**Kick-off memo: folding drum throne**

We need a light, backless drum throne: a round padded stool that folds. It is for beginners and for rehearsal rooms that buy in quantity. They carry it with the drum hardware, set it up in the dark and expect it to survive the van. It sits at the cheap end of our range, so cost matters a great deal. Plan for 50,000 a year. Processes and suppliers are open.

**Seat**
- Round, 260 to 320 mm across, with at least 35 mm of soft padding.
- Highest setting between 480 and 600 mm from the floor, unloaded. At least 90 mm of adjustment below that, in steps of 30 mm or less.

**Load**
- Rated for a 90 kg player (900 N), whose weight may move 100 mm off centre in any direction. The stool must neither tip nor bend.
- 1,350 N within 50 mm of the centre must leave no permanent set.
- A fastener that works slack while someone is playing must not let the seat drop.

**Floor space and transport**
- It must not rock on an uneven stage, and must not mark it.
- Open, it stands inside a 600 mm circle, because pedals and stands crowd round it.
- The folded stand goes into a round bag pocket 200 mm across and 500 mm long. The bag also has a flat pocket for anything wider.
- Total mass no more than 2.0 kg.

**Handling**
- Set-up, height change and folding without tools.
- Opening and folding take no more than 50 N by hand.
- Hand fasteners and whatever they clamp must survive 3 N·m from a strong player.

**Environment**
- Indoor stages, damp cellars, sweat and knocks. The metalwork should look at home beside bright drum hardware.

Please report any target you cannot meet instead of adjusting it.

# The design

## What the sitter does to the stool

Weight 100 mm off centre puts 90 N·m into the column, whatever the height setting. It also loads the feet unevenly. With the feet 232 mm from the axis, a lean toward one foot gives 900 × (1/3 + 2 × 100/(3 × 232)) = 559 N on that foot. I size the legs for this; 1,350 N at 50 mm puts 644 N there, which raises their stress by 15%.

Three feet always touch an uneven floor. They tip over the line between two feet, at half the foot radius: 116 mm off centre, against the 100 mm asked. The feet's outer edges then lie on a circle of about 510 mm.

## Choosing the stand and the locks

| Choice | Taken | Alternative | Why the alternative loses |
|---|---|---|---|
| Feet | Three | Four on the same circle | Tips later, at 164 mm, but rocks on an uneven stage and adds over 0.2 kg |
| Legs | One flat bar each | Paired bars | Three more bars add 0.46 kg |
| Height lock | Bolt through both tubes | Side screw gripping the post | 3 N·m on M6 gives about 2,500 N; two faces at 0.15 friction hold 750 N, under the 900 N load |
| Height lock | Bolt through both tubes | Threaded spindle | A solid 20 mm rod as long as the post weighs 0.70 kg, against 0.39 kg |
| Seat | Lifts off | Fixed to the post | 290 mm does not enter a 200 mm pocket |

## Legs that the load holds open

Each leg hinges on a fixed upper collar. A brace ties it to a lower collar that slides on the outer tube, so all three legs move together. Leg pivots are 265 mm apart and brace pivots 170 mm. When open, the braces are level and the legs stand 40° from upright.

Level braces matter. The three tensions total about 880 N, and braces 10° off level would push the collar with about 155 N. Level, they push it with almost nothing, and the spread is at its greatest, so weight keeps the legs there even if the collar screw is slack. A spring pin under the collar sets this position.

To fold, the collar rises 106.2 mm until it meets a dimple in the tube. The legs then lie 9.5° from the tube. Leg and brace would line up at 108.3 mm, so the dimple stops the collar 2.1 mm short of the dead point. At 1.3 mm short, pushing the collar back down would take about 55 N, over the 50 N allowed. There each millimetre of travel turns the legs 0.050 rad; at 2.1 mm it turns them 0.039 rad, and the push falls to 55 × 0.039/0.050 = 43 N. The folded feet then fill a circle of about 190 mm. A dimple 0.3 mm too high gives 46 N, and one 0.3 mm too low 197 mm. Hole spacing and pivot play shift the dead point as well, so neither target is shown until that whole chain is worked out.

Each leg steps 8 mm sideways below its top pivot, which lets it fold past the ears of the lower fork with 2.5 mm between faces. The step costs bending: 429 N × 8 mm + 350 N × 4.35 mm = 5.0 N·m. On the 26 mm³ left at the top hole of a 15 × 4 bar that is 190 MPa, or about 210 MPa with compression. A 3 mm bar would pass 355 MPa.

The brace carries 559 × 198.6/203.3 = 546 N. Its own step puts the strip 3.8 mm off the line of pull: about 150 MPa in 15 × 2.5 strip.

## A post that outlasts the lean

The post is 21.3 × 3.2 tube in a 25 × 1.6 outer tube, which leaves 0.5 mm of play. Five cross holes 27 mm apart give seat heights from 433 to 541 mm. At the top setting 112 mm of post stays inside.

The holes are the weak sections, with 356 mm³ left when the sitter leans along the bolt. At 100 mm that is 253 MPa in bending and 7 MPa in compression. I also want the post to survive a lean to the nearest tipping line: 900 × 116/356 = 293 MPa. A 2 mm wall leaves 278 mm³ and reaches 375 MPa, so it would yield.

The M8 height bolt has a square neck keyed in the outer tube, so the wing nut needs no spanner. The neck is 2.6 mm long, more than the 1.6 mm wall plus the play. It therefore presses the post against the far wall and takes out the rattle without squeezing the tube's mouth. The post rests on the plain shank.

## Seat and mount

A die-cast mount joins the seat to the post. The post's end meets the socket floor, so the side screw only stops spinning and lifting. Above the mount are 9 mm plywood, 43 mm foam and a sewn cover. Vents through the board let the foam breathe.

## Materials and processes at 50,000 a year

| Piece | Material | Process | What it asks of the shape |
|---|---|---|---|
| Outer tube, post | S355 | Saw cold-drawn tube, drill, polish, chrome; broach the outer tube's square hole | Cross holes in line |
| Legs | S355 | Pierce, crop and step in a die; chrome | Holes no narrower than the metal is thick |
| Braces | S235 | As the legs | As the legs |
| Upper and lower segments | S235, 2 mm | Stamp and bend; chrome | Flats between bends |
| Lock segment, sleeve | S355, 2 mm | Stamp and bend or wrap; chrome | Same strip thickness as the segments |
| Height bolt | C10C | Cold-head, roll thread, drill, chrome | Short neck; plain end thinner than the thread |
| Feet | Natural rubber | Mould | Core for the leg slot |
| Seat mount | Aluminium A380 | Die-cast, bore, drill, tap | 1.5° draft, cored thick spots |
| Seat board | Plywood | Rout | One drill for all holes |
| Cushion | Polyurethane foam | Mould | Slight taper, rounded top edge |
| Cover top and band | Vinyl-coated cloth | Die-cut, sew, pull over | Seam lap and hem |
| Dust cover | Nonwoven cloth | Die-cut | Plain disc with holes |

Bought parts are the wing screws, wing nut, washer, spring clip with its cord, weld nut, rivets, spring pin, mount screws, tee nuts and staples.

## Order of assembly

1. Jig the three upper segments, push in the outer tube, form its bead and dimple, weld, then chrome.
2. Weld the nut into the lock segment. Push the sleeve into the jigged lock and lower segments, flare its ends over them, weld, chrome, and rivet in the braces.
3. Slide this collar onto the tube from below and drive in the stop pin.
4. Rivet on the legs, push on the feet and fit the collar screw.
5. Fit post, bolt, washer and wing nut. Loop the spring clip's cord round the outer tube and push the clip through the bolt's end.
6. Drive the tee nuts into the board, glue on the cushion, pull the sewn cover over and staple its hem, then staple on the dust cover. Screw on the mount, start its wing screw and set the seat on the post.

## Check against the brief

| Target | Verdict |
|---|---|
| Seat 260–320 mm, padding 35 mm | Met: 290 mm, 43 mm of foam |
| Top height 480–600 mm, range 90 mm, steps up to 30 mm | Met: 541, 108 and 27 mm |
| No tipping at 100 mm | Met: tips at 116 mm |
| 900 N at 100 mm without bending | To be tested: post 260 MPa, leg about 210, brace about 150; upper forks not settled by hand sums, and due a finite-element sum before release |
| 1,350 N within 50 mm | To be tested: post 200 MPa, leg about 240, brace about 170; the upper segments may yield locally first, and would then need thicker strip or S355 |
| No drop with a slack fastener | Met with the spring clip in place: a slack wing nut cannot leave its bolt |
| No rocking | Met: three feet |
| No floor marks | To be tested with the chosen rubber |
| 600 mm circle | Met: about 510 mm |
| 200 × 500 mm pocket | Length met: about 445 mm at the lowest setting; width about 190 mm as drawn, not yet shown with tolerances |
| 2.0 kg | **Missed:** about 2.3 kg |
| No tools | Met: wing screws, wing nut and clip all work by hand; doing so in the dark is still to be tried |
| 50 N to open and fold | Not shown: by estimate 4 N pulling a foot, about 43 N for the first few millimetres when pushing the collar, before all tolerances |
| 3 N·m on hand fasteners | To be tested: the lock segment is estimated at 290–355 MPa, with no reserve at the top, so it needs thicker strip; the tube wall under the screw has no sum yet |
| Damp, sweat, knocks and bright look | To be tested, with drops: the stand is chromed, the mount bare aluminium |
| Low cost | Not costed: part and tooling prices at 50,000 a year must come first |

The thick post is part of the excess mass. A 2 mm wall would save only 0.13 kg, so I keep the strength. Will the buyer accept 2.3 kg, or should I cost thinner post and legs in a stronger steel, and a lighter seat board? Whether these shed the whole 0.3 kg has still to be worked out. The model that follows has none of these lighter parts yet. The full load at the very rim, over a leg, can still bend the post: along the bolt it yields from about 138 mm off centre. The collar screw's tip will also mark the outer tube. Both stay open: I have to ask the buyer whether rim loads count, and the screw needs a soft tip or pad.

## A seat that hangs on one wing nut

If a slack wing nut ran off, the height bolt could work out and drop the seat. A spring clip therefore crosses the bolt's end about 1 mm outside the wings, where it fits whichever way they stand when tight. A slack nut meets it after about a turn, with the bolt still through both tubes.

The wings are 22 mm high, so the bolt reaches 15 mm past its thread. That end is plain and 6 mm thick: the nut slips over it and still comes off in about ten turns. A cord, which the model leaves out, ties the clip to the outer tube. Each height change takes one more movement, and a player who leaves the clip out brings the risk back. That calls for a lock that can't be left off, or the buyer's word on the clip.

design.py (build123d, millimetres) builds the pieces and their assembly, and ends with product, the parts list, where each made piece names the folder of its shop programs. Its other words: bodies: what moves as one, the first standing still; joins: how the copies of a body hold; joints: a tree, each at 0 in the pose drawn; after: joints that move first; holds_by: the pair that keeps a setting, or hand, or load; lifted: off the floor for this move; stops: copies that meet at the end of a range; loops: pins that close a linkage; cables: drawn only; order: each copy with the way it comes from, and how far; show: about six seconds of the product at work; set: formed after fitting; comes_out: pulls right out; seat: steadied by a rider; carries: the load of its use; yearly: how many are made in a year; spec: the ratings, loads, sizes and flows of such a product.

FILE: design.py
"""Drum throne: a padded seat on a pinned post and a folding, single-braced tripod."""
from math import asin, atan2, cos, degrees, hypot, radians, sin, sqrt, tan

from build123d import *


UP = (Align.CENTER, Align.CENTER, Align.MIN)
DOWN = (Align.CENTER, Align.CENTER, Align.MAX)
PLAY, SIDE_PLAY = 0.2, 0.4  # in every pivot: across the rivet, and along it as its tail is set

# Column: two cold-drawn precision tubes (EN 10305-2), the post held to 0.08 outside and the outer tube to 0.15 in its bore
TUBE_D, TUBE_L = 25, 272
POST_D, POST_L = 21.3, 285  # stands out of the tube even when it drops on the stop pin
TUBE_WALL, POST_WALL = 1.6, 3.2  # to bear the collar screw, and at the height holes a sitter who leans until the stool tips
TUBE_BELOW = 24  # from the lower pivots to the tube's end
BEAD_H, BEAD_W = 1, 5  # bulged out of the tube, down on the upper collar
DIMPLE_R, DIMPLE_H, DIMPLE_WALL = 3.5, 2, 1.2  # pressed out of the tube's back, to end the fold
BOLT_DOWN, BOLT_HOLE = 7, 8.5  # from the tube's top; clears M8
HEIGHTS, HEIGHT_STEP, HEIGHT_HOLE, HEIGHT_SINK = 5, 27, 8.2, 10
FIRST_HOLE = 105  # above the post's lower end
BOLT_ANGLE = -48

# Height bolt: its square neck is keyed in the outer tube, and presses the post against the wall behind the wing nut
BOLT_L, BOLT_HEAD, BOLT_CROWN, BOLT_RIM = 40, 14, 4, 1.5
BOLT_THREAD = 16  # M8; the post rests on the plain shank
NECK_W, NECK_L, NECK_R, NECK_HOLE = 10, 2.6, 1.5, 10.3  # longer than wall and play, so that the head never seats
TAIL_D, TAIL_L = 6, 15  # plain end beyond the thread; the nut slips over it
CLIP_D, CLIP_HOLE, CLIP_AT, CLIP_TIP, CLIP_LOOP = 2, 2.4, 51.5, 7, 20  # spring clip through the tail, outside the nut's wings

# Tripod
LEG_ANGLES = (-90, 30, 150)
PIVOT_R = 33  # from the column's axis, on both collars
BAR_W = 15  # legs and braces
LEG_T, LEG_SPAN = 4, 265  # from the top pivot to the knee rivet
LEG_JOG_AT, LEG_JOG, LEG_JOG_ANGLE = 16, 8, 35
BRACE_T, BRACE_SPAN = 2.5, 170
BRACE_JOG_AT, BRACE_JOG_ANGLE = 147, 30
BRACE_JOG = LEG_JOG - LEG_T / 2 - SIDE_PLAY - BRACE_T / 2
SPREAD = degrees(asin(BRACE_SPAN / LEG_SPAN))  # of a leg from the upright, with level braces
FOLD = 106.2  # travel of the lower collar; the legs close to 9.5 degrees, and it ends 2.1 short of the dead point, so that a light push opens them

# Collars
COLLAR_T, UPPER_H, LOWER_H, EAR_R = 2, 20, 22, 8.5
COLLAR_BEND_R, COLLAR_LAND = 2, 2.2
EAR_ANGLE = 180 / len(LEG_ANGLES)  # from the middle of a segment
UPPER_FORK, LOWER_FORK = LEG_T + SIDE_PLAY, BRACE_T + SIDE_PLAY
EAR_HOLE = 5.3  # for the rivet, with room for the welding jig's error
SLEEVE_BORE, SLEEVE_SEAM = TUBE_D + 0.5, 0.8  # a bush wrapped from the same strip; a segment bridges its seam at the back
SLEEVE_D = SLEEVE_BORE + 2 * COLLAR_T  # the lower segments are welded round it
SLEEVE_HOLE = 7.5  # clears the collar screw
FLARE, FLARE_R, LIP_L = 45, 1, 2  # its ends are flared over them, and lead it along the tube
HOUSING_R = 21  # inside the lock segment, to the face that bears the nut
LOCK_ANGLE = LEG_ANGLES[0] + EAR_ANGLE

# Foot, along its own axis from the mouth
FOOT_AT, FOOT_TILT = 291, 8  # on the leg; turned toward the floor
TONGUE = 32  # of the leg in the foot
FOOT_OUT, FOOT_IN, FOOT_FLARE = 11, 10.5, 15
FOOT_T, FOOT_TAPER, FOOT_EDGE_R = 14, 2.5, 2.5
SOLE_R, SOLE_OFF, HEEL_R = 49, 14, 7
GROOVES, GROOVE_AT, GROOVE_STEP, GROOVE_W, GROOVE_DEEP = 4, 12, 5.5, 2, 1.5
PANEL_RIM, PANEL_T = 3, 14.5
FOOT_LEAD, FOOT_LEAD_ANGLE = 1, 30  # the mouth is sunk round the leg, and leads it in
FOOT_GRIP = 0.6  # the slot is this much tighter than the leg
PIP_AT, PIP_D, PIP_H = 16, 4, 1.2  # a pip on each wall of the slot snaps into a hole of the leg

# Seat mount, downward from its top face
MOUNT_H, MOUNT_SPAN, MOUNT_ANGLE = 35, 118, -12
FLANGE_T, ARM_W, ARM_TIP_R, ARM_BLEND_R = 6, 24, 4, 30
POCKET_R, POCKET_DEEP, POCKET_RIM = 30, 2.5, 3  # the flange is cored from above where the ribs are deep
HUB_D = 33
SOCKET_D, SOCKET_DEEP, SOCKET_LEAD = POST_D + 0.4, 30, 0.5  # takes the post
RIB_T, RIB_R, RIB_H, RIB_SLOPE = 4, 41.5, 26, 44
CLAMP_DOWN, PAD_ANGLE = 25, 45  # the wing screw, between two ribs
PAD_W, PAD_R, PAD_H, PAD_EDGE_R = 14, 23.5, 32, 2  # its boss, tapped two diameters deep
CORE_AT, CORE_L, CORE_W, CORE_DEEP = 17.5, 5, 7, 18  # lightens the boss from above
SCREWS, SCREW_R, SCREW_HOLE, SCREW_SINK = 4, 50, 6.6, 13.6  # one in each arm
DRAFT, CAST_R = 1.5, 1

# Seat, upward from the mount
SEAT_D, SEAT_EDGE_R, SEAM_DOWN = 290, 6, 9.5
CLOTH_T, SEAM_LAP, SEAM_TUCK, WRAP = 1, 6, 30, 20
DUST_D, DUST_T = 280, 0.5
BOARD_D, BOARD_T, BOARD_EDGE_R = SEAT_D - 2 * CLOTH_T, 9, 2
VENTS, VENT_R, BOARD_HOLE = 4, 85, 8  # one drill for vents and tee nuts
FOAM_T = 43
HEM_STAPLES, HEM_STAPLE_R, DUST_STAPLES, DUST_STAPLE_R = 36, 131, 12, 135
SEAT_H = DUST_T + BOARD_T + FOAM_T + CLOTH_T
BAND_H = SEAT_H - SEAM_DOWN

# Bought parts
M6, M6_PITCH, M8, M8_PITCH = 6, 1, 8, 1.25
WASHER_D, WASHER_HOLE, WASHER_T = 16, 8.4, 1.6  # ISO 7089 M8
SCREW_L, SCREW_HEAD, SCREW_KEY = 16, 13.4, 4  # ISO 10642 M6
WING_HUB_D, WING_HUB_L, WING_T = 9, 8, 3
COLLAR_SCREW_L, COLLAR_WINGS = 20, 37
SEAT_SCREW_L, SEAT_WINGS = 20, 28
WING_NUT_SPAN, WING_NUT_H, WING_NUT_BOSS, WING_NUT_DEEP, WING_NUT_T = 29, 22, 14, 8, 5
WING_SCREW_TURN, WING_NUT_TURN = 10, -28  # from the upright, when tight
RIVET_D, RIVET_HEAD, RIVET_CROWN, RIVET_BORE, RIVET_ROLL = 5, 9, 1.5, 3.5, 7.5
RIVET_HOLE = RIVET_D + PLAY
UPPER_GRIP, LOWER_GRIP = UPPER_FORK + 2 * COLLAR_T, LOWER_FORK + 2 * COLLAR_T  # the knee's is the lower one
STOP_D, STOP_L, STOP_WALL, STOP_SLOT = 4, 30, 0.8, 0.5  # ISO 8752 spring pin under the lower collar, proud at the back
STOP_ANGLE = 110  # of pin and dimple, beside the sleeve's seam
NUT_W, NUT_T = 10, 5  # DIN 928 M6 weld nut
TEE_FLANGE, TEE_T, TEE_BARREL, TEE_H, TEE_PRONG, TEE_PRONG_W = 19, 1.3, 7.7, 9, 6, 3.7
STAPLE_CROWN, STAPLE_LEG, STAPLE_T, STAPLE_W = 12.8, 6, 0.65, 0.95

# Heights above the floor
UPPER_Z = FOOT_AT * cos(radians(SPREAD)) - SOLE_OFF * sin(radians(SPREAD - FOOT_TILT)) + SOLE_R
LOWER_Z = UPPER_Z - LEG_SPAN * cos(radians(SPREAD))
TUBE_Z = LOWER_Z - TUBE_BELOW
MOUTH_R = FLARE_R + COLLAR_T  # inside the sleeve's flare
STOP_Z = LOWER_Z - LOWER_H / 2 - MOUTH_R * sin(radians(FLARE)) - LIP_L * cos(radians(FLARE)) - STOP_D / 2
DIMPLE_AT = TUBE_D / 2 + DIMPLE_H - DIMPLE_R  # its centre, from the column's axis
DIMPLE_Z = LOWER_Z + FOLD + LOWER_H / 2 + sqrt((DIMPLE_R + MOUTH_R) ** 2 - (SLEEVE_D / 2 + FLARE_R - DIMPLE_AT) ** 2)
BOLT_Z = TUBE_Z + TUBE_L - BOLT_DOWN
POST_Z = BOLT_Z - FIRST_HOLE
SEAT_Z = POST_Z + POST_L - SOCKET_DEEP + MOUNT_H


def polar(r, angle, z=0):
    return (r * cos(radians(angle)), r * sin(radians(angle)), z)


def radial(angle, r, z):
    """A plane at radius r that faces away from the column, with its x upright."""
    return Plane(polar(r, angle, z), x_dir=(0, 0, 1), z_dir=polar(1, angle))


# A path follows the middle of a bent strip: flat, (angle, inside radius), flat, ...
def jog_path(start, at, offset, angle, end, thick):
    corner = 1.5 * thick * tan(radians(angle / 2))
    slope, run = offset / sin(radians(angle)), offset / tan(radians(angle))
    return [at - start - corner, (-angle, thick), slope - 2 * corner, (angle, thick), end - at - run - corner]


def round_path(bore, fork):
    outer = COLLAR_BEND_R + COLLAR_T
    reach = bore / 2 + outer
    leave = asin((fork / 2 + outer) / hypot(reach, COLLAR_LAND)) + atan2(COLLAR_LAND, reach)  # from the ear to the arc
    ear = PIVOT_R + EAR_R - reach * cos(leave) - COLLAR_LAND * sin(leave)
    root = (degrees(leave) - 90, COLLAR_BEND_R)
    return [ear, root, COLLAR_LAND, (2 * (EAR_ANGLE - degrees(leave)), bore / 2), COLLAR_LAND, root, ear]


def lock_path():
    """A box whose two roots lie against the sleeve."""
    outer = COLLAR_BEND_R + COLLAR_T
    reach = SLEEVE_D / 2 + outer
    leave = asin((LOWER_FORK / 2 + outer) / reach)
    x, y, _ = polar(reach, EAR_ANGLE - degrees(leave))  # centre of a root's bend
    ear, wall = PIVOT_R + EAR_R - reach * cos(leave), HOUSING_R - COLLAR_BEND_R - x
    root, square = (EAR_ANGLE - 180, COLLAR_BEND_R), (90, COLLAR_BEND_R)
    return [ear, root, wall, square, 2 * (y - outer - COLLAR_BEND_R), square, wall, root, ear]


def top_path():
    tuck = radians(SEAM_TUCK)
    slope = (CLOTH_T - (SEAT_EDGE_R + CLOTH_T) * (1 - cos(tuck))) / sin(tuck)
    return [SEAT_D / 2 - SEAT_EDGE_R, (-90 - SEAM_TUCK, SEAT_EDGE_R - CLOTH_T), slope, (SEAM_TUCK, CLOTH_T), SEAM_LAP]


LEG_PATH = jog_path(-BAR_W / 2, LEG_JOG_AT, LEG_JOG, LEG_JOG_ANGLE, FOOT_AT + TONGUE, LEG_T)
BRACE_PATH = jog_path(-BAR_W / 2, BRACE_JOG_AT, BRACE_JOG, BRACE_JOG_ANGLE, BRACE_SPAN + BAR_W / 2, BRACE_T)
UPPER_PATH = round_path(TUBE_D, UPPER_FORK)
LOWER_PATH = round_path(SLEEVE_D, LOWER_FORK)
LOCK_PATH = lock_path()
TOP_PATH = top_path()
BOARD_HOLES = [polar(SCREW_R, 360 * i / SCREWS) for i in range(SCREWS)] + [polar(VENT_R, 360 * (i + 0.5) / VENTS) for i in range(VENTS)]


def strip_section(start, heading, path, thick):
    with BuildSketch() as section:
        with BuildLine():
            flat = PolarLine(start, path[0], heading)
            for (angle, radius), length in zip(path[1::2], path[2::2]):
                bend = JernArc(flat @ 1, flat % 1, radius + thick / 2, angle)
                flat = Line(bend @ 1, bend @ 1 + (bend % 1) * length)
        trace(line_width=thick)
    return section.sketch


def leg_outline():
    end, half = FOOT_AT + TONGUE, BAR_W / 2
    with BuildSketch() as outline:
        Polygon((0, -half), (end, -half), (end, half - TONGUE * tan(radians(FOOT_TILT))), (FOOT_AT, half), (0, half), align=None)
        fillet(outline.vertices().group_by(Axis.X)[-1], LEG_T / 2)
        Circle(half)
    return outline.sketch


def make_leg():
    with BuildPart() as leg:
        extrude(strip_section((-BAR_W / 2, 0), 0, LEG_PATH, LEG_T), BAR_W, both=True)
        with BuildSketch(Plane.XZ):
            add(leg_outline())
            with Locations((0, 0), (LEG_SPAN, 0)):
                Circle(RIVET_HOLE / 2, mode=Mode.SUBTRACT)
            with Locations((FOOT_AT, 0)), Locations(polar(PIP_AT, -FOOT_TILT / 2)):
                Circle(PIP_D / 2, mode=Mode.SUBTRACT)
        extrude(amount=2 * LEG_JOG, both=True, mode=Mode.INTERSECT)
    return leg.part


def make_brace():
    with BuildPart() as brace:
        extrude(strip_section((-BAR_W / 2, 0), 0, BRACE_PATH, BRACE_T), BAR_W, both=True)
        with BuildSketch(Plane.XZ):
            with Locations((BRACE_SPAN / 2, 0)):
                SlotCenterToCenter(BRACE_SPAN, BAR_W)
            with Locations((0, 0), (BRACE_SPAN, 0)):
                Circle(RIVET_HOLE / 2, mode=Mode.SUBTRACT)
        extrude(amount=2 * BRACE_JOG, both=True, mode=Mode.INTERSECT)
    return brace.part


def ear_flank(path, height):
    """Where an ear's straight flank leaves its root and touches its round tip, from the pivot."""
    root = (EAR_R - path[0], height / 2)
    touch = asin(EAR_R / hypot(*root)) + atan2(root[1], root[0]) - radians(90)
    return root, polar(EAR_R, degrees(touch))[:2]


def segment(path, fork, height):
    """A third of a collar, its middle on +x; its ears form forks with those of its neighbours."""
    tip = (Rot(0, 0, -EAR_ANGLE) * Pos(PIVOT_R + EAR_R, (fork + COLLAR_T) / 2)).position
    (x0, y0), (x1, y1) = ear_flank(path, height)
    with BuildPart() as part:
        extrude(strip_section(tip, 180 - EAR_ANGLE, path, COLLAR_T), height / 2, both=True)
        for angle in (-EAR_ANGLE, EAR_ANGLE):
            with BuildSketch(Plane(polar(PIVOT_R, angle), x_dir=polar(1, angle), z_dir=polar(1, angle - 90))):
                Polygon((x0, -y0), (x0, -height), (height, -height), (height, height), (x0, height), (x0, y0), (x1, y1), (x1, -y1), align=None)
                Circle(EAR_R, mode=Mode.SUBTRACT)
                Circle(EAR_HOLE / 2)
            extrude(amount=fork + COLLAR_T, both=True, mode=Mode.SUBTRACT)
    return part.part


def make_upper_segment():
    return segment(UPPER_PATH, UPPER_FORK, UPPER_H)


def make_lower_segment():
    return segment(LOWER_PATH, LOWER_FORK, LOWER_H)


def make_lock_segment():
    with BuildPart() as lock:
        add(segment(LOCK_PATH, LOWER_FORK, LOWER_H))
        with Locations(radial(0, HOUSING_R + COLLAR_T, 0)):
            Hole(SCREW_HOLE / 2, COLLAR_T)
    return lock.part


def make_collar_sleeve():
    with BuildPart() as sleeve:
        with BuildSketch(Plane.XZ):
            add(strip_section(((SLEEVE_D - COLLAR_T) / 2, 0), 90, [LOWER_H / 2, (-FLARE, FLARE_R), LIP_L], COLLAR_T))
        revolve(axis=Axis.Z)
        mirror(about=Plane.XY)
        with Locations(radial(0, SLEEVE_D / 2, 0)):
            Hole(SLEEVE_HOLE / 2, SLEEVE_D / 2)
        Box(SLEEVE_D, SLEEVE_SEAM, 2 * LOWER_H, rotation=(0, 0, 2 * EAR_ANGLE), align=(Align.MIN, Align.CENTER, Align.CENTER), mode=Mode.SUBTRACT)
    return sleeve.part


def make_collar_nut():
    with BuildPart() as nut:
        with BuildSketch():
            RectangleRounded(NUT_W, NUT_W, NUT_W / 10)
            Circle(M6 / 2, mode=Mode.SUBTRACT)
        extrude(amount=-NUT_T)
    return nut.part


def tube_blank():
    """The outer tube before its bead and dimple are formed; the wing nut lies on +x."""
    with BuildPart() as tube:
        Cylinder(TUBE_D / 2, TUBE_L, align=UP)
        Hole(TUBE_D / 2 - TUBE_WALL)
        with Locations(radial(0, 0, BOLT_Z - TUBE_Z)):
            Hole(BOLT_HOLE / 2)
        with BuildSketch(radial(180, 0, BOLT_Z - TUBE_Z)):
            RectangleRounded(NECK_HOLE, NECK_HOLE, NECK_R)
        extrude(amount=TUBE_D, mode=Mode.SUBTRACT)
        with Locations(radial(STOP_ANGLE - BOLT_ANGLE, 0, STOP_Z - TUBE_Z)):
            Hole(STOP_D / 2)
    return tube.part


def make_outer_tube():
    bead = UPPER_Z + UPPER_H / 2 - TUBE_Z
    with BuildPart() as tube:
        add(tube_blank())
        for r, dimple, mode in ((TUBE_D / 2, DIMPLE_R, Mode.ADD), (TUBE_D / 2 - TUBE_WALL, DIMPLE_R - DIMPLE_WALL, Mode.SUBTRACT)):
            with BuildSketch(Plane.XZ):
                with BuildLine():
                    SagittaArc((r, bead + BEAD_W), (r, bead), BEAD_H)
                    Polyline((r, bead), (0, bead), (0, bead + BEAD_W), (r, bead + BEAD_W))
                make_face()
            revolve(axis=Axis.Z, mode=mode)
            with Locations(radial(STOP_ANGLE - BOLT_ANGLE, DIMPLE_AT, DIMPLE_Z - TUBE_Z)):
                Sphere(dimple, mode=mode)
        Hole(TUBE_D / 2 - TUBE_WALL)
    return tube.part


def make_post():
    with BuildPart() as post:
        Cylinder(POST_D / 2, POST_L, align=UP)
        Hole(POST_D / 2 - POST_WALL)
        with Locations(*[radial(0, POST_D / 2, FIRST_HOLE + i * HEIGHT_STEP) for i in range(HEIGHTS)]):
            CounterSinkHole(HEIGHT_HOLE / 2, HEIGHT_SINK / 2, POST_D, 90)
    return post.part


def foot_outline(inset=0):
    with BuildSketch() as outline:
        Polygon((0, inset - FOOT_IN), (SOLE_R, inset - FOOT_IN - SOLE_R * tan(radians(FOOT_FLARE))), (SOLE_R, FOOT_OUT - inset), (0, FOOT_OUT - inset), align=None)
        with Locations((0, SOLE_OFF)):
            Circle(SOLE_R - inset, mode=Mode.INTERSECT)
    return outline.sketch


def foot_slot():
    half = (LEG_T - FOOT_GRIP) / 2
    with BuildPart() as slot:
        with BuildSketch():
            add(Rot(0, 0, FOOT_TILT) * Pos(-FOOT_AT, 0) * leg_outline())
            offset(amount=-FOOT_GRIP / 2)
        extrude(amount=half, both=True)
        split(bisect_by=Plane.YZ)
        with BuildSketch(Plane.YZ):
            Rectangle(BAR_W + FOOT_LEAD, LEG_T + 2 * FOOT_LEAD)
        extrude(amount=LEG_T / 2 + FOOT_LEAD, taper=FOOT_LEAD_ANGLE)
        with Locations(polar(PIP_AT, FOOT_TILT / 2, half)):
            pip = Cone((PIP_D - PIP_H) / 2, PIP_D / 2, PIP_H, align=DOWN, mode=Mode.SUBTRACT)
        mirror(pip, Plane.XY, mode=Mode.SUBTRACT)
    return slot.part


def make_foot():
    def half(x):
        return FOOT_T / 2 + x * tan(radians(FOOT_TAPER))

    with BuildPart() as foot:
        with BuildSketch() as side:
            add(foot_outline())
            fillet(side.vertices().sort_by(Axis.Y)[0], HEEL_R)
        extrude(amount=FOOT_T, both=True)
        with BuildSketch(Plane.XZ):
            Polygon((0, -half(0)), (SOLE_R, -half(SOLE_R)), (SOLE_R, half(SOLE_R)), (0, half(0)), align=None)
        extrude(amount=SOLE_R, both=True, mode=Mode.INTERSECT)
        fillet([edge for edge in foot.edges() if abs(edge.center().Z) > 1 or edge.center().X < 1], FOOT_EDGE_R)
        for i in range(GROOVES):
            x = GROOVE_AT + i * GROOVE_STEP
            inner = FOOT_IN + x * tan(radians(FOOT_FLARE))
            with BuildSketch(Plane.YZ.offset(x)):
                Circle(SOLE_R)
                with Locations(((FOOT_OUT - inner) / 2, 0)):
                    RectangleRounded(FOOT_OUT + inner - 2 * GROOVE_DEEP, 2 * (half(x) - GROOVE_DEEP), FOOT_EDGE_R, mode=Mode.SUBTRACT)
            extrude(amount=GROOVE_W / 2, both=True, mode=Mode.SUBTRACT)
        panel = split(foot_outline(PANEL_RIM), Plane.YZ.offset(x + GROOVE_W), mode=Mode.PRIVATE)
        for side in (-1, 1):
            extrude(Pos(0, 0, side * PANEL_T / 2) * panel, FOOT_T, dir=(0, 0, side), mode=Mode.SUBTRACT)
        add(foot_slot(), mode=Mode.SUBTRACT)
    return foot.part


def flange_outline(inset=0):
    with BuildSketch() as outline:
        Rectangle(MOUNT_SPAN - 2 * inset, MOUNT_SPAN - 2 * inset)
        with GridLocations(MOUNT_SPAN + ARM_W, MOUNT_SPAN + ARM_W, 2, 2):
            RectangleRounded(MOUNT_SPAN + 2 * inset, MOUNT_SPAN + 2 * inset, ARM_BLEND_R + inset, mode=Mode.SUBTRACT)
    return outline.sketch

def mount_casting():
    """The mount without its socket and side hole."""
    under = Plane.XY.offset(-FLANGE_T)
    with BuildPart() as ribs:
        with BuildSketch(under):
            Rectangle(MOUNT_SPAN, RIB_T)
        extrude(amount=-RIB_H, taper=DRAFT)
        with BuildSketch(Plane.XZ):
            with Locations((0, -FLANGE_T)):
                Trapezoid(2 * RIB_R, RIB_H, RIB_SLOPE, rotation=180, align=(Align.CENTER, Align.MIN))
        extrude(amount=RIB_T, both=True, mode=Mode.INTERSECT)
    with BuildPart() as boss:
        with BuildSketch(under):
            RectangleRounded(PAD_R, PAD_W, 2 * PAD_EDGE_R, align=(Align.MIN, Align.CENTER))
        extrude(amount=FLANGE_T - PAD_H, taper=DRAFT)
        fillet(boss.edges().group_by(Axis.Z)[0], PAD_EDGE_R)
    with BuildPart() as core:
        with BuildSketch(), Locations((CORE_AT, 0)):
            RectangleRounded(CORE_L, CORE_W, 2 * CAST_R)
        extrude(amount=-CORE_DEEP, taper=DRAFT)
        fillet(core.edges().group_by(Axis.Z)[0], CAST_R)
    with BuildPart() as mount:
        with BuildSketch() as flange:
            add(flange_outline())
            fillet(flange.vertices().sort_by_distance((0, 0, 0))[-8:], ARM_TIP_R)
        extrude(amount=-FLANGE_T, taper=DRAFT)
        with Locations(under):
            Cone(HUB_D / 2 - (MOUNT_H - FLANGE_T) * tan(radians(DRAFT)), HUB_D / 2, MOUNT_H - FLANGE_T, rotation=(0, 0, PAD_ANGLE), align=DOWN)
        fillet(mount.edges().group_by(Axis.Z)[0], CAST_R)
        with PolarLocations(0, 2, angular_range=180):
            add(ribs.part)
        add(boss.part, rotation=(0, 0, PAD_ANGLE))
        fillet([edge for edge in mount.edges().filter_by_position(Axis.Z, -FLANGE_T - RIB_H, -FLANGE_T + CAST_R) if edge.is_interior], CAST_R)
        with BuildSketch() as pocket:
            add(flange_outline(POCKET_RIM))
            Circle(POCKET_R, mode=Mode.INTERSECT)
            fillet(pocket.vertices().sort_by_distance((0, 0, 0))[-8:], POCKET_RIM)
            Circle(SOCKET_D / 2, mode=Mode.SUBTRACT)
        extrude(amount=-POCKET_DEEP, mode=Mode.SUBTRACT)
        fillet(mount.edges().filter_by_position(Axis.Z, -POCKET_DEEP, -POCKET_DEEP), CAST_R)
        add(core.part, rotation=(0, 0, PAD_ANGLE), mode=Mode.SUBTRACT)
        with Locations(Plane.YX.offset(FLANGE_T)), PolarLocations(SCREW_R, SCREWS):
            CounterSinkHole(SCREW_HOLE / 2, SCREW_SINK / 2, counter_sink_angle=90)
    return mount.part


def make_seat_mount():
    with BuildPart() as mount:
        add(mount_casting())
        with Locations(Plane.YX.offset(MOUNT_H)):
            CounterSinkHole(SOCKET_D / 2, SOCKET_D / 2 + SOCKET_LEAD, SOCKET_DEEP, 90)
        with Locations(radial(PAD_ANGLE, PAD_R, -CLAMP_DOWN)):
            Hole(M6 / 2, PAD_R)
    return mount.part


def make_seat_board():
    with BuildPart() as board:
        Cylinder(BOARD_D / 2, BOARD_T, align=UP)
        with BuildSketch():  # rebate in which the band lies flush under the dust cover
            Circle(SEAT_D / 2)
            Circle(SEAT_D / 2 - WRAP, mode=Mode.SUBTRACT)
        extrude(amount=CLOTH_T, mode=Mode.SUBTRACT)
        fillet(board.edges().filter_by_position(Axis.Z, CLOTH_T, CLOTH_T).sort_by(SortBy.LENGTH)[-1], BOARD_EDGE_R)
        with Locations(*BOARD_HOLES):
            Hole(BOARD_HOLE / 2)
    return board.part


def pad(diameter, height, edge):
    with BuildPart() as part:
        Cylinder(diameter / 2, height, align=UP)
        fillet(part.edges().group_by(Axis.Z)[-1], edge)
    return part.part


def make_cushion():
    with BuildPart() as cushion:
        Cone(BOARD_D / 2, BOARD_D / 2 - CLOTH_T, FOAM_T, align=UP)
        fillet(cushion.edges().group_by(Axis.Z)[-1], SEAT_EDGE_R - CLOTH_T)
    return cushion.part


def make_cover_top():
    """Its edge rolls into the seam, and its allowance lies inside the band."""
    with BuildPart() as cover:
        with BuildSketch(Plane.XZ):
            add(strip_section((0, -CLOTH_T / 2), 0, TOP_PATH, CLOTH_T))
        revolve(axis=Axis.Z)
    return cover.part


def make_cover_band():
    with BuildPart() as band:
        Cylinder(SEAT_D / 2, BAND_H - DUST_T, align=UP)
        fillet(band.edges().group_by(Axis.Z)[0], BOARD_EDGE_R + CLOTH_T)
        offset(amount=-CLOTH_T, openings=band.faces().sort_by(Axis.Z)[-1])
        Hole(SEAT_D / 2 - WRAP)
    return band.part


def make_dust_cover():
    with BuildPart() as cover:
        Cylinder(DUST_D / 2, DUST_T, align=UP)
        with Locations(*BOARD_HOLES[:SCREWS]):
            Hole(BOARD_HOLE / 2)
    return cover.part


def make_rivet(grip):
    """Semi-tubular, with its tail rolled over."""
    shank, bore, roll = RIVET_D / 2, RIVET_BORE / 2, RIVET_ROLL / 2
    with BuildPart() as rivet:
        with BuildSketch(Plane.XZ):
            with BuildLine():
                Polyline((0, RIVET_CROWN), (0, bore - grip), (bore, bore / 2 - grip), (bore, -grip))
                ThreePointArc((bore, -grip), ((bore + roll) / 2, -grip - bore / 2), (roll, -grip))
                Polyline((roll, -grip), (shank, -grip), (shank, 0), (RIVET_HEAD / 2, 0), (RIVET_HEAD / 2, RIVET_CROWN / 4))
                TangentArc((0, RIVET_CROWN), (RIVET_HEAD / 2, RIVET_CROWN / 4), tangent=(1, 0))
            make_face()
        revolve(axis=Axis.Z)
    return rivet.part


def make_stop_pin():
    with BuildPart() as pin:
        Cylinder(STOP_D / 2, STOP_L)
        chamfer(pin.edges().filter_by(GeomType.CIRCLE), STOP_WALL / 2)
        Hole(STOP_D / 2 - STOP_WALL)
        with Locations((-STOP_D / 2, 0, 0)):
            Box(STOP_D, STOP_SLOT, STOP_L, mode=Mode.SUBTRACT)
    return pin.part


def shank(d, length):
    with BuildPart() as part:
        Cylinder(d / 2, length, align=DOWN)
        chamfer(part.edges().group_by(Axis.Z)[0], d / 10)
    return part.part


def make_wing_screw(length, span):
    with BuildPart() as screw:
        with BuildSketch(Plane.XZ):
            with Locations((0, WING_HUB_L / 2)):
                RectangleRounded(span, WING_HUB_L - 1, WING_HUB_L / 3)
        extrude(amount=WING_T / 2, both=True)
        fillet(screw.edges().filter_by(Plane.XZ), WING_T / 3)
        add(pad(WING_HUB_D, WING_HUB_L, WING_HUB_D / 5))
        add(shank(M6, length))
    return screw.part


def make_wing_nut():
    tip = WING_NUT_SPAN / 2
    with BuildPart() as nut:
        with BuildSketch(Plane.XZ) as wing:
            Polygon((M8 / 2, 1), (WING_NUT_BOSS / 2, 1), (tip, WING_NUT_H / 2), (tip, WING_NUT_H), (tip / 2, WING_NUT_H), (M8 / 2 + 1, WING_NUT_DEEP - 1), align=None)
            fillet(wing.vertices().filter_by_position(Axis.Y, WING_NUT_DEEP, WING_NUT_H), WING_NUT_T / 2 + 0.5)
        extrude(amount=WING_NUT_T / 2, both=True)
        fillet(nut.edges().filter_by(Plane.XZ), WING_NUT_T / 4)
        mirror(about=Plane.YZ)
        Cone(WING_NUT_BOSS / 2, WING_NUT_BOSS / 2 - 1, WING_NUT_DEEP, align=UP)
        Hole(M8 / 2)
    return nut.part


def make_height_bolt():
    with BuildPart() as bolt:
        with BuildSketch(Plane.XZ):
            with BuildLine():
                Polyline((0, BOLT_CROWN), (0, 0), (BOLT_HEAD / 2, 0), (BOLT_HEAD / 2, BOLT_RIM))
                TangentArc((0, BOLT_CROWN), (BOLT_HEAD / 2, BOLT_RIM), tangent=(1, 0))
            make_face()
        revolve(axis=Axis.Z)
        with BuildSketch():
            RectangleRounded(NECK_W, NECK_W, NECK_R)
        extrude(amount=-NECK_L)
        add(shank(M8, BOLT_L))
        add(shank(TAIL_D, BOLT_L + TAIL_L))
        with Locations(radial(90, 0, -CLIP_AT)):
            Hole(CLIP_HOLE / 2)
    return bolt.part


def make_spring_clip():
    """Its pin lies on y; the sprung leg is drawn straight, as it slides along the bolt's tail."""
    with BuildPart() as clip:
        with BuildLine():
            pin = Line((0, CLIP_TIP), (0, -CLIP_LOOP))
            bow = JernArc(pin @ 1, pin % 1, (TAIL_D + CLIP_D) / 4, -180)
            Line(bow @ 1, bow @ 1 + (bow % 1) * (CLIP_LOOP + CLIP_TIP))
        with BuildSketch(Plane.XZ.offset(-CLIP_TIP)):
            Circle(CLIP_D / 2)
        sweep()
    return clip.part


def make_washer():
    with BuildPart() as washer:
        Cylinder(WASHER_D / 2, WASHER_T, align=UP)
        Hole(WASHER_HOLE / 2)
    return washer.part


def make_mount_screw():
    with BuildPart() as screw:
        Cone(M6 / 2, SCREW_HEAD / 2, (SCREW_HEAD - M6) / 2, align=DOWN)
        add(shank(M6, SCREW_L))
        with BuildSketch():
            RegularPolygon(SCREW_KEY / 2, 6, major_radius=False)
        extrude(amount=-SCREW_KEY / 2, mode=Mode.SUBTRACT)
    return screw.part


def make_tee_nut():
    rim = TEE_FLANGE / 2 - 0.3
    with BuildPart() as prong:
        with BuildSketch(Plane.XZ):
            Polygon((rim - TEE_PRONG_W, 0), (rim - 0.5, -TEE_PRONG), (rim, 0), align=None)
        extrude(amount=TEE_T)
    with BuildPart() as nut:
        Cylinder(TEE_FLANGE / 2, TEE_T, align=UP)
        Cylinder(TEE_BARREL / 2, TEE_H - TEE_T, align=DOWN)
        with PolarLocations(0, 4):
            add(prong.part)
        Hole(M6 / 2)
    return nut.part


def make_staple():
    with BuildPart() as staple:
        with Locations((0, 0, STAPLE_T)):
            Box(STAPLE_CROWN, STAPLE_W, STAPLE_LEG, align=DOWN)
        Box(STAPLE_CROWN - 2 * STAPLE_T, STAPLE_W, STAPLE_LEG, align=DOWN, mode=Mode.SUBTRACT)
    return staple.part


if __name__ == "__main__":
    sides = [Rot(0, 0, angle) for angle in LEG_ANGLES]
    legs = [side * Pos(PIVOT_R, 0, UPPER_Z) * Rot(0, 90 - SPREAD, 0) for side in sides]
    braces = [side * Pos(PIVOT_R, 0, LOWER_Z) for side in sides]
    seat = Pos(0, 0, SEAT_Z) * Rot(0, 0, MOUNT_ANGLE)
    fixings = [seat * place for place in PolarLocations(SCREW_R, SCREWS)]
    leg, brace, foot = make_leg(), make_brace(), make_foot()
    upper_segment, lower_segment = make_upper_segment(), make_lower_segment()
    long_rivet, short_rivet = make_rivet(UPPER_GRIP), make_rivet(LOWER_GRIP)
    mount_screw, tee_nut, staple = make_mount_screw(), make_tee_nut(), make_staple()
    assembly = Compound(children=[
        Pos(0, 0, TUBE_Z) * Rot(0, 0, BOLT_ANGLE) * make_outer_tube(),  # Outer tube-1
        *[side * Pos(0, 0, UPPER_Z) * Rot(0, 0, EAR_ANGLE) * upper_segment for side in sides],  # Upper segment
        *[side * Pos(0, 0, LOWER_Z) * Rot(0, 0, EAR_ANGLE) * lower_segment for side in sides[1:]],  # Lower segment
        Pos(0, 0, LOWER_Z) * Rot(0, 0, LOCK_ANGLE) * make_lock_segment(),  # Lock segment-1
        Pos(0, 0, LOWER_Z) * Rot(0, 0, LOCK_ANGLE) * make_collar_sleeve(),  # Collar sleeve-1
        radial(LOCK_ANGLE, HOUSING_R, LOWER_Z).location * make_collar_nut(),  # Collar nut-1
        radial(LOCK_ANGLE, TUBE_D / 2 + COLLAR_SCREW_L, LOWER_Z).location * Rot(0, 0, WING_SCREW_TURN) * make_wing_screw(COLLAR_SCREW_L, COLLAR_WINGS),  # Collar screw-1
        radial(STOP_ANGLE, (STOP_L - TUBE_D) / 2, STOP_Z).location * make_stop_pin(),  # Stop pin-1
        *[place * leg for place in legs],  # Leg
        *[place * brace for place in braces],  # Brace
        *[place * Pos(FOOT_AT, -LEG_JOG, 0) * Rot(90, 0, -FOOT_TILT) * foot for place in legs],  # Foot
        *[place * Pos(0, -UPPER_GRIP / 2, 0) * Rot(90, 0, 0) * long_rivet for place in legs],  # Leg rivet
        *[place * Pos(0, LOWER_GRIP / 2, 0) * Rot(-90, 0, 0) * short_rivet for place in braces],  # Brace rivet
        *[place * Pos(BRACE_SPAN, BRACE_T / 2 - BRACE_JOG, 0) * Rot(-90, 0, 0) * short_rivet for place in braces],  # Brace rivet
        Pos(0, 0, POST_Z) * Rot(0, 0, BOLT_ANGLE) * make_post(),  # Post-1
        radial(BOLT_ANGLE + 180, POST_D / 2 + NECK_L, BOLT_Z).location * make_height_bolt(),  # Height bolt-1
        radial(BOLT_ANGLE, TUBE_D / 2, BOLT_Z).location * make_washer(),  # Washer-1
        radial(BOLT_ANGLE, TUBE_D / 2 + WASHER_T, BOLT_Z).location * Rot(0, 0, WING_NUT_TURN) * make_wing_nut(),  # Wing nut-1
        radial(BOLT_ANGLE + 180, POST_D / 2 + NECK_L, BOLT_Z).location * Pos(0, 0, -CLIP_AT) * make_spring_clip(),  # Spring clip-1
        seat * make_seat_mount(),  # Seat mount-1
        seat * radial(PAD_ANGLE, POST_D / 2 + SEAT_SCREW_L, -CLAMP_DOWN).location * Rot(0, 0, WING_SCREW_TURN) * make_wing_screw(SEAT_SCREW_L, SEAT_WINGS),  # Seat screw-1
        *[place * Pos(0, 0, (SCREW_SINK - SCREW_HEAD) / 2 - FLANGE_T) * Rot(180, 0, 0) * mount_screw for place in fixings],  # Mount screw
        *[place * Pos(0, 0, DUST_T + BOARD_T) * tee_nut for place in fixings],  # Tee nut
        seat * make_dust_cover(),  # Dust cover-1
        seat * Pos(0, 0, DUST_T) * make_seat_board(),  # Seat board-1
        seat * Pos(0, 0, DUST_T + BOARD_T) * make_cushion(),  # Cushion-1
        seat * Pos(0, 0, DUST_T) * make_cover_band(),  # Cover band-1
        seat * Pos(0, 0, SEAT_H) * make_cover_top(),  # Cover top-1
        *[seat * place * Pos(0, 0, DUST_T + STAPLE_T) * Rot(180, 0, 90) * staple for place in PolarLocations(HEM_STAPLE_R, HEM_STAPLES)],  # Staple
        *[seat * place * Rot(180, 0, 90) * staple for place in PolarLocations(DUST_STAPLE_R, DUST_STAPLES)],  # Staple
    ])


def copies(name, count):
    return [f"{name}-{i + 1}" for i in range(count)]


def across(angle):
    return polar(1, angle + 90)


def made(name, material, finish, **more):
    return {name: {"folder": name.lower().replace(" ", "_"), "material": material, "finish": finish, **more}}


def thread(male, d, pitch, start, end):
    return [{"male": male, "d": d, "pitch": pitch, "from": start, "to": end}]


STEEL, STRONG_STEEL = "mild steel S235", "structural steel S355"
RATING, OFF_CENTRE, HAND_TORQUE = 900, 50, 3  # the sitter in N, its distance from the column, and the most N m on a wing
SIDES = list(enumerate(LEG_ANGLES, 1))
LOWER_RING = ["Lock segment-1", "Lower segment-1", "Lower segment-2"]  # each follows the leg numbered as its place in this list
CLAMP_ANGLE = MOUNT_ANGLE + PAD_ANGLE
STAPLES = copies("Staple", HEM_STAPLES + DUST_STAPLES)
SLACK, COLLAR_SCREW_OUT, SEAT_SCREW_OUT, NUT_OFF = 360, 9 * 360, 13 * 360, 23 * 360  # the nut's slip over the bolt's tail is counted as turns too
CLIP_OUT = 25  # clear of the nut's wings
BOLT_OUT = BOLT_L + TAIL_L + 5
NUT_ASIDE = NUT_OFF + 360 * BOLT_OUT / M8_PITCH  # the freed nut is held aside while the bolt is out, counted here as turns
LOWEST = TUBE_Z + TUBE_L + MOUNT_H - SEAT_Z

product = {
    "name": "Drum throne",
    "yearly": 50000,
    "pieces": {
        **made("Outer tube", STRONG_STEEL, "chrome", set=True),
        **made("Post", STRONG_STEEL, "chrome"),
        **made("Upper segment", STEEL, "chrome"),
        **made("Lower segment", STEEL, "chrome"),
        **made("Lock segment", STRONG_STEEL, "chrome"),  # the cold-forming grade S355MC, like sleeve and legs
        **made("Collar sleeve", STRONG_STEEL, "chrome", set=True),
        **made("Height bolt", "cold-heading steel C10C", "chrome"),
        **made("Leg", STRONG_STEEL, "chrome"),
        **made("Brace", STEEL, "chrome"),
        **made("Foot", "rubber NR", "black rubber"),
        **made("Seat mount", "aluminium A380", "aluminium"),
        **made("Seat board", "plywood", "plywood"),
        **made("Cushion", "foam", "yellow foam"),  # polyurethane of 50 kg/m3, about 140 g
        **made("Cover top", "fabric", "#1b1b1b plastic"),  # a die-cut disc of vinyl-coated cloth, pulled over the foam
        **made("Cover band", "fabric", "#1b1b1b plastic"),  # a die-cut strip of the same, sewn into a ring
        **made("Dust cover", "fabric", "black fabric"),
        **{name: {"bought": f"wing screw M6 x {length}, flat wings, span {span}", "material": "mild steel", "finish": "chrome", "grams": 11,
                  "threads": thread(True, M6, M6_PITCH, (0, 0, -length), (0, 0, 0))}
           for name, length, span in (("Collar screw", COLLAR_SCREW_L, COLLAR_WINGS), ("Seat screw", SEAT_SCREW_L, SEAT_WINGS))},
        "Collar nut": {"bought": "square weld nut M6, DIN 928, unplated", "material": "mild steel", "finish": "mild steel", "grams": 3,
                       "threads": thread(False, M6, M6_PITCH, (0, 0, -NUT_T), (0, 0, 0))},
        "Washer": {"bought": "ISO7089 M8", "finish": "chrome"},
        "Wing nut": {"bought": f"wing nut M8, cold-formed, span {WING_NUT_SPAN}", "material": "mild steel", "finish": "chrome", "grams": 14,
                     "threads": thread(False, M8, M8_PITCH, (0, 0, 0), (0, 0, WING_NUT_DEEP))},
        "Leg rivet": {"bought": "semi-tubular rivet 5 x 12, oval head, steel", "material": "mild steel", "finish": "chrome", "grams": 2, "set": True},
        "Brace rivet": {"bought": "semi-tubular rivet 5 x 10, oval head, steel", "material": "mild steel", "finish": "chrome", "grams": 1.7, "set": True},
        "Stop pin": {"bought": f"slotted spring pin ISO 8752 {STOP_D} x {STOP_L}, heavy duty", "material": "spring steel", "finish": "zinc steel", "grams": 1.8},
        "Spring clip": {"bought": f"R-clip, wire {CLIP_D}, for a {TAIL_D} mm pin, on a 150 mm cord", "material": "spring steel", "finish": "zinc steel", "grams": 1.6},  # the cord is not drawn
        "Mount screw": {"bought": f"ISO10642 M6x{SCREW_L}", "finish": "zinc steel"},
        "Tee nut": {"bought": "tee nut M6 x 9, four prongs, steel", "material": "mild steel", "finish": "zinc steel", "grams": 3.8,
                    "threads": thread(False, M6, M6_PITCH, (0, 0, TEE_T - TEE_H), (0, 0, TEE_T))},
        "Staple": {"bought": "staple 80/6, crown 12.8 x leg 6, upholstery", "material": "zinc steel", "finish": "zinc steel", "grams": 0.11},
    },
    "bodies": {
        "column": ["Outer tube-1", "Stop pin-1", *copies("Upper segment", 3), *copies("Leg rivet", 3)],
        "collar": [*LOWER_RING, "Collar sleeve-1", "Collar nut-1", *copies("Brace rivet", 3)],
        "collar screw": ["Collar screw-1"],
        **{f"leg {i}": [f"Leg-{i}", f"Foot-{i}", f"Brace rivet-{i + 3}"] for i, _ in SIDES},
        **{f"brace {i}": [f"Brace-{i}"] for i, _ in SIDES},
        "wing nut": ["Wing nut-1", "Washer-1"],  # the washer is loose, and is taken off with the nut
        "bolt": ["Height bolt-1"],
        "clip": ["Spring clip-1"],
        "post": ["Post-1"],
        "seat": ["Seat mount-1", "Seat board-1", "Cushion-1", "Cover top-1", "Cover band-1", "Dust cover-1",
                 *copies("Mount screw", SCREWS), *copies("Tee nut", SCREWS), *STAPLES],
        "seat screw": ["Seat screw-1"],
    },
    "joins": [
        *[[name, "Outer tube-1", "weld"] for name in copies("Upper segment", 3)],  # spot welds, under the bead
        *[[name, "Collar sleeve-1", "weld"] for name in LOWER_RING],  # spot welds; the lock segment is projection-welded along its two roots
        *[[f"Leg rivet-{i}", f"Upper segment-{k}", "stake"] for i, _ in SIDES for k in (i, (i + 1) % 3 + 1)],
        *[[f"Brace rivet-{i}", LOWER_RING[k], "stake"] for i, _ in SIDES for k in (i - 1, i - 2)],
        *[[f"Brace rivet-{i + 3}", f"Leg-{i}", "stake"] for i, _ in SIDES],
        *[[f"Foot-{i}", f"Leg-{i}", "press"] for i, _ in SIDES],  # the pips snap in as well
        ["Collar nut-1", "Lock segment-1", "weld"],  # projection welds, inside the box
        ["Stop pin-1", "Outer tube-1", "press"],
        *[[f"Mount screw-{i + 1}", f"Tee nut-{i + 1}", "glue"] for i in range(SCREWS)],  # thread locker
        ["Cushion-1", "Seat board-1", "glue"],
        ["Cover top-1", "Cover band-1", "sew"],
    ],

    "joints": [
        {"name": "collar screw", "type": "screw", "on": "collar", "moves": "collar screw", "at": (0, 0, LOWER_Z), "axis": polar(1, LOCK_ANGLE), "pitch": M6_PITCH,
         "range": [0, COLLAR_SCREW_OUT], "comes_out": True},
        {"name": "fold", "type": "slide", "on": "column", "moves": "collar", "at": (0, 0, LOWER_Z), "axis": (0, 0, 1), "range": [0, FOLD],
         "after": {"collar screw": SLACK}, "lifted": True, "holds_by": ["Collar screw-1", "Outer tube-1"]},
        *[{"name": f"leg {i}", "type": "hinge", "on": "column", "moves": f"leg {i}", "at": polar(PIVOT_R, a, UPPER_Z), "axis": across(a)} for i, a in SIDES],
        *[{"name": f"brace {i}", "type": "hinge", "on": "collar", "moves": f"brace {i}", "at": polar(PIVOT_R, a, LOWER_Z), "axis": across(a)} for i, a in SIDES],
        {"name": "clip", "type": "slide", "on": "bolt", "moves": "clip", "at": polar(CLIP_AT - POST_D / 2 - NECK_L, BOLT_ANGLE, BOLT_Z), "axis": polar(1, BOLT_ANGLE - 90),
         "range": [0, CLIP_OUT], "comes_out": True, "holds_by": ["Spring clip-1", "Height bolt-1"]},
        {"name": "wing nut", "type": "screw", "on": "bolt", "moves": "wing nut", "at": (0, 0, BOLT_Z), "axis": polar(1, BOLT_ANGLE), "pitch": M8_PITCH,
         "range": [0, NUT_ASIDE], "after": {"clip": CLIP_OUT}, "comes_out": True},
        {"name": "bolt", "type": "slide", "on": "column", "moves": "bolt", "at": (0, 0, BOLT_Z), "axis": polar(-1, BOLT_ANGLE), "range": [0, BOLT_OUT],
         "after": {"clip": CLIP_OUT, "wing nut": NUT_ASIDE}, "comes_out": True},
        {"name": "height", "type": "slide", "on": "column", "moves": "post", "at": (0, 0, BOLT_Z), "axis": (0, 0, 1),
         "range": [LOWEST, FIRST_HOLE + BOLT_DOWN], "after": {"clip": CLIP_OUT, "wing nut": NUT_ASIDE, "bolt": BOLT_OUT}, "comes_out": True,
         "holds_by": ["Height bolt-1", "Post-1"]},
        {"name": "seat screw", "type": "screw", "on": "seat", "moves": "seat screw", "at": (0, 0, SEAT_Z - CLAMP_DOWN), "axis": polar(1, CLAMP_ANGLE), "pitch": M6_PITCH,
         "range": [0, SEAT_SCREW_OUT], "comes_out": True},
        {"name": "seat", "type": "slide", "on": "post", "moves": "seat", "at": (0, 0, SEAT_Z), "axis": (0, 0, 1), "range": [0, SOCKET_DEEP],
         "after": {"seat screw": SLACK}, "comes_out": True, "holds_by": ["Seat screw-1", "Post-1"]},
    ],
    "loops": [{"between": [f"leg {i}", f"brace {i}"], "at": polar(PIVOT_R + BRACE_SPAN, a, LOWER_Z), "axis": across(a)} for i, a in SIDES],
    "stops": [
        {"joint": "fold", "at": 0, "between": ["Collar sleeve-1", "Stop pin-1"]},
        {"joint": "fold", "at": FOLD, "between": ["Collar sleeve-1", "Outer tube-1"]},
        {"joint": "height", "at": LOWEST, "between": ["Seat mount-1", "Outer tube-1"]},
        {"joint": "seat", "at": 0, "between": ["Seat mount-1", "Post-1"]},
    ],

    "cables": [{"d": 0.6, "finish": "black fabric",  # the topstitch under the seam, as one thread
                "through": [["seat", polar(SEAT_D / 2, a, SEAT_Z + BAND_H - SEAM_LAP / 2), across(a)] for a in range(90, 451, 15)]},
               {"d": 0.6, "finish": "black fabric",  # the seam that closes the band, at the back
                "through": [["seat", polar(SEAT_D / 2, 90, SEAT_Z + z), (0, 0, 1)] for z in (SEAM_LAP / 2, BAND_H)]}],
    "order": [
        # The segments of each collar stand in a jig, with a gauge plate and a pin in every fork. Tube or sleeve is pushed in,
        # formed over them and welded on a copper mandrel that keeps it round; then the weldment is plated
        {"put": copies("Upper segment", 3)},
        {"put": ["Outer tube-1"], "from": (0, 0, -1), "travel": 60},
        {"group": "lower collar", "steps": [
            {"put": LOWER_RING},
            {"put": ["Collar nut-1"], "from": polar(-1, LOCK_ANGLE), "travel": 15},
            {"put": ["Collar sleeve-1"], "from": (0, 0, 1), "travel": 40},
            *[{"put": [f"Brace-{i}"], "from": polar(1, a), "travel": 30} for i, a in SIDES],
            *[{"put": [f"Brace rivet-{i}"], "from": across(a), "travel": 20} for i, a in SIDES]]},
        {"put": ["@lower collar"], "from": (0, 0, -1), "travel": 50},
        {"put": ["Stop pin-1"], "from": polar(1, STOP_ANGLE), "travel": STOP_L},
        *[step for i, a in SIDES for step in (
            {"put": [f"Leg-{i}"], "from": polar(1, a), "travel": 40},
            {"put": [f"Leg rivet-{i}"], "from": across(a + 180), "travel": 20},
            {"put": [f"Brace rivet-{i + 3}"], "from": across(a), "travel": 20},
            {"put": [f"Foot-{i}"], "from": polar(sin(radians(SPREAD - FOOT_TILT)), a, -cos(radians(SPREAD - FOOT_TILT))), "travel": 40})],
        {"put": ["Collar screw-1"], "from": polar(1, LOCK_ANGLE), "travel": 25},
        {"put": ["Post-1"], "from": (0, 0, 1), "travel": 80},
        {"put": ["Height bolt-1"], "from": polar(-1, BOLT_ANGLE), "travel": BOLT_OUT},
        {"put": ["Washer-1"], "from": polar(1, BOLT_ANGLE), "travel": 20},
        {"put": ["Wing nut-1"], "from": polar(1, BOLT_ANGLE), "travel": 20},
        {"put": ["Spring clip-1"], "from": polar(1, BOLT_ANGLE - 90), "travel": CLIP_OUT},
        {"group": "seat", "steps": [
            {"put": ["Seat board-1"]},
            {"put": copies("Tee nut", SCREWS), "from": (0, 0, 1), "travel": 20},
            {"put": ["Cushion-1"], "from": (0, 0, 1), "travel": 20},
            {"group": "cover", "steps": [{"put": ["Cover band-1"]}, {"put": ["Cover top-1"], "from": (0, 0, 1), "travel": 20}]},
            {"put": ["@cover"], "from": (0, 0, 1), "travel": 80},  # the hem is turned under once the cover is down
            {"put": STAPLES[:HEM_STAPLES], "from": (0, 0, -1), "travel": 20},  # the hem is pulled tight, pleated and stapled first
            {"put": ["Dust cover-1"], "from": (0, 0, -1), "travel": 20},
            {"put": STAPLES[HEM_STAPLES:], "from": (0, 0, -1), "travel": 20},
            {"put": ["Seat mount-1"], "from": (0, 0, -1), "travel": 20},
            {"put": copies("Mount screw", SCREWS), "from": (0, 0, -1), "travel": 20},
            {"put": ["Seat screw-1"], "from": polar(1, CLAMP_ANGLE), "travel": 25}]},
        {"put": ["@seat"], "from": (0, 0, 1), "travel": 40},
    ],
    "show": [
        {"move": {"clip": CLIP_OUT}, "seconds": 0.4},
        {"move": {"wing nut": NUT_OFF}, "seconds": 0.7},
        {"move": {"bolt": BOLT_OUT, "wing nut": NUT_ASIDE}, "seconds": 0.5},
        {"move": {"height": (1 - HEIGHTS) * HEIGHT_STEP}, "seconds": 1.2},
        {"move": {"bolt": 0, "wing nut": NUT_OFF}, "seconds": 0.5},
        {"move": {"wing nut": 0}, "seconds": 0.7},
        {"move": {"clip": 0}, "seconds": 0.4},
        {"move": {"collar screw": SLACK}, "seconds": 0.5},
        {"move": {"fold": FOLD}, "seconds": 1.3},
        {"move": {"fold": 0}, "seconds": 1.1},
        {"move": {"collar screw": 0}, "seconds": 0.5},
    ],
    "carries": [{"on": ["Cover top-1"], "newtons": RATING}],
    "spec": {"size": [None, None, 540], "grams": 2000,
             "loads": [{"on": "Cover top-1", "newtons": RATING, "way": (0, 0, -1), "at": polar(OFF_CENTRE, BOLT_ANGLE, SEAT_Z + SEAT_H)},
                       *[{"joint": name, "newton_metres": HAND_TORQUE} for name in ("collar screw", "seat screw", "wing nut")]]},
}
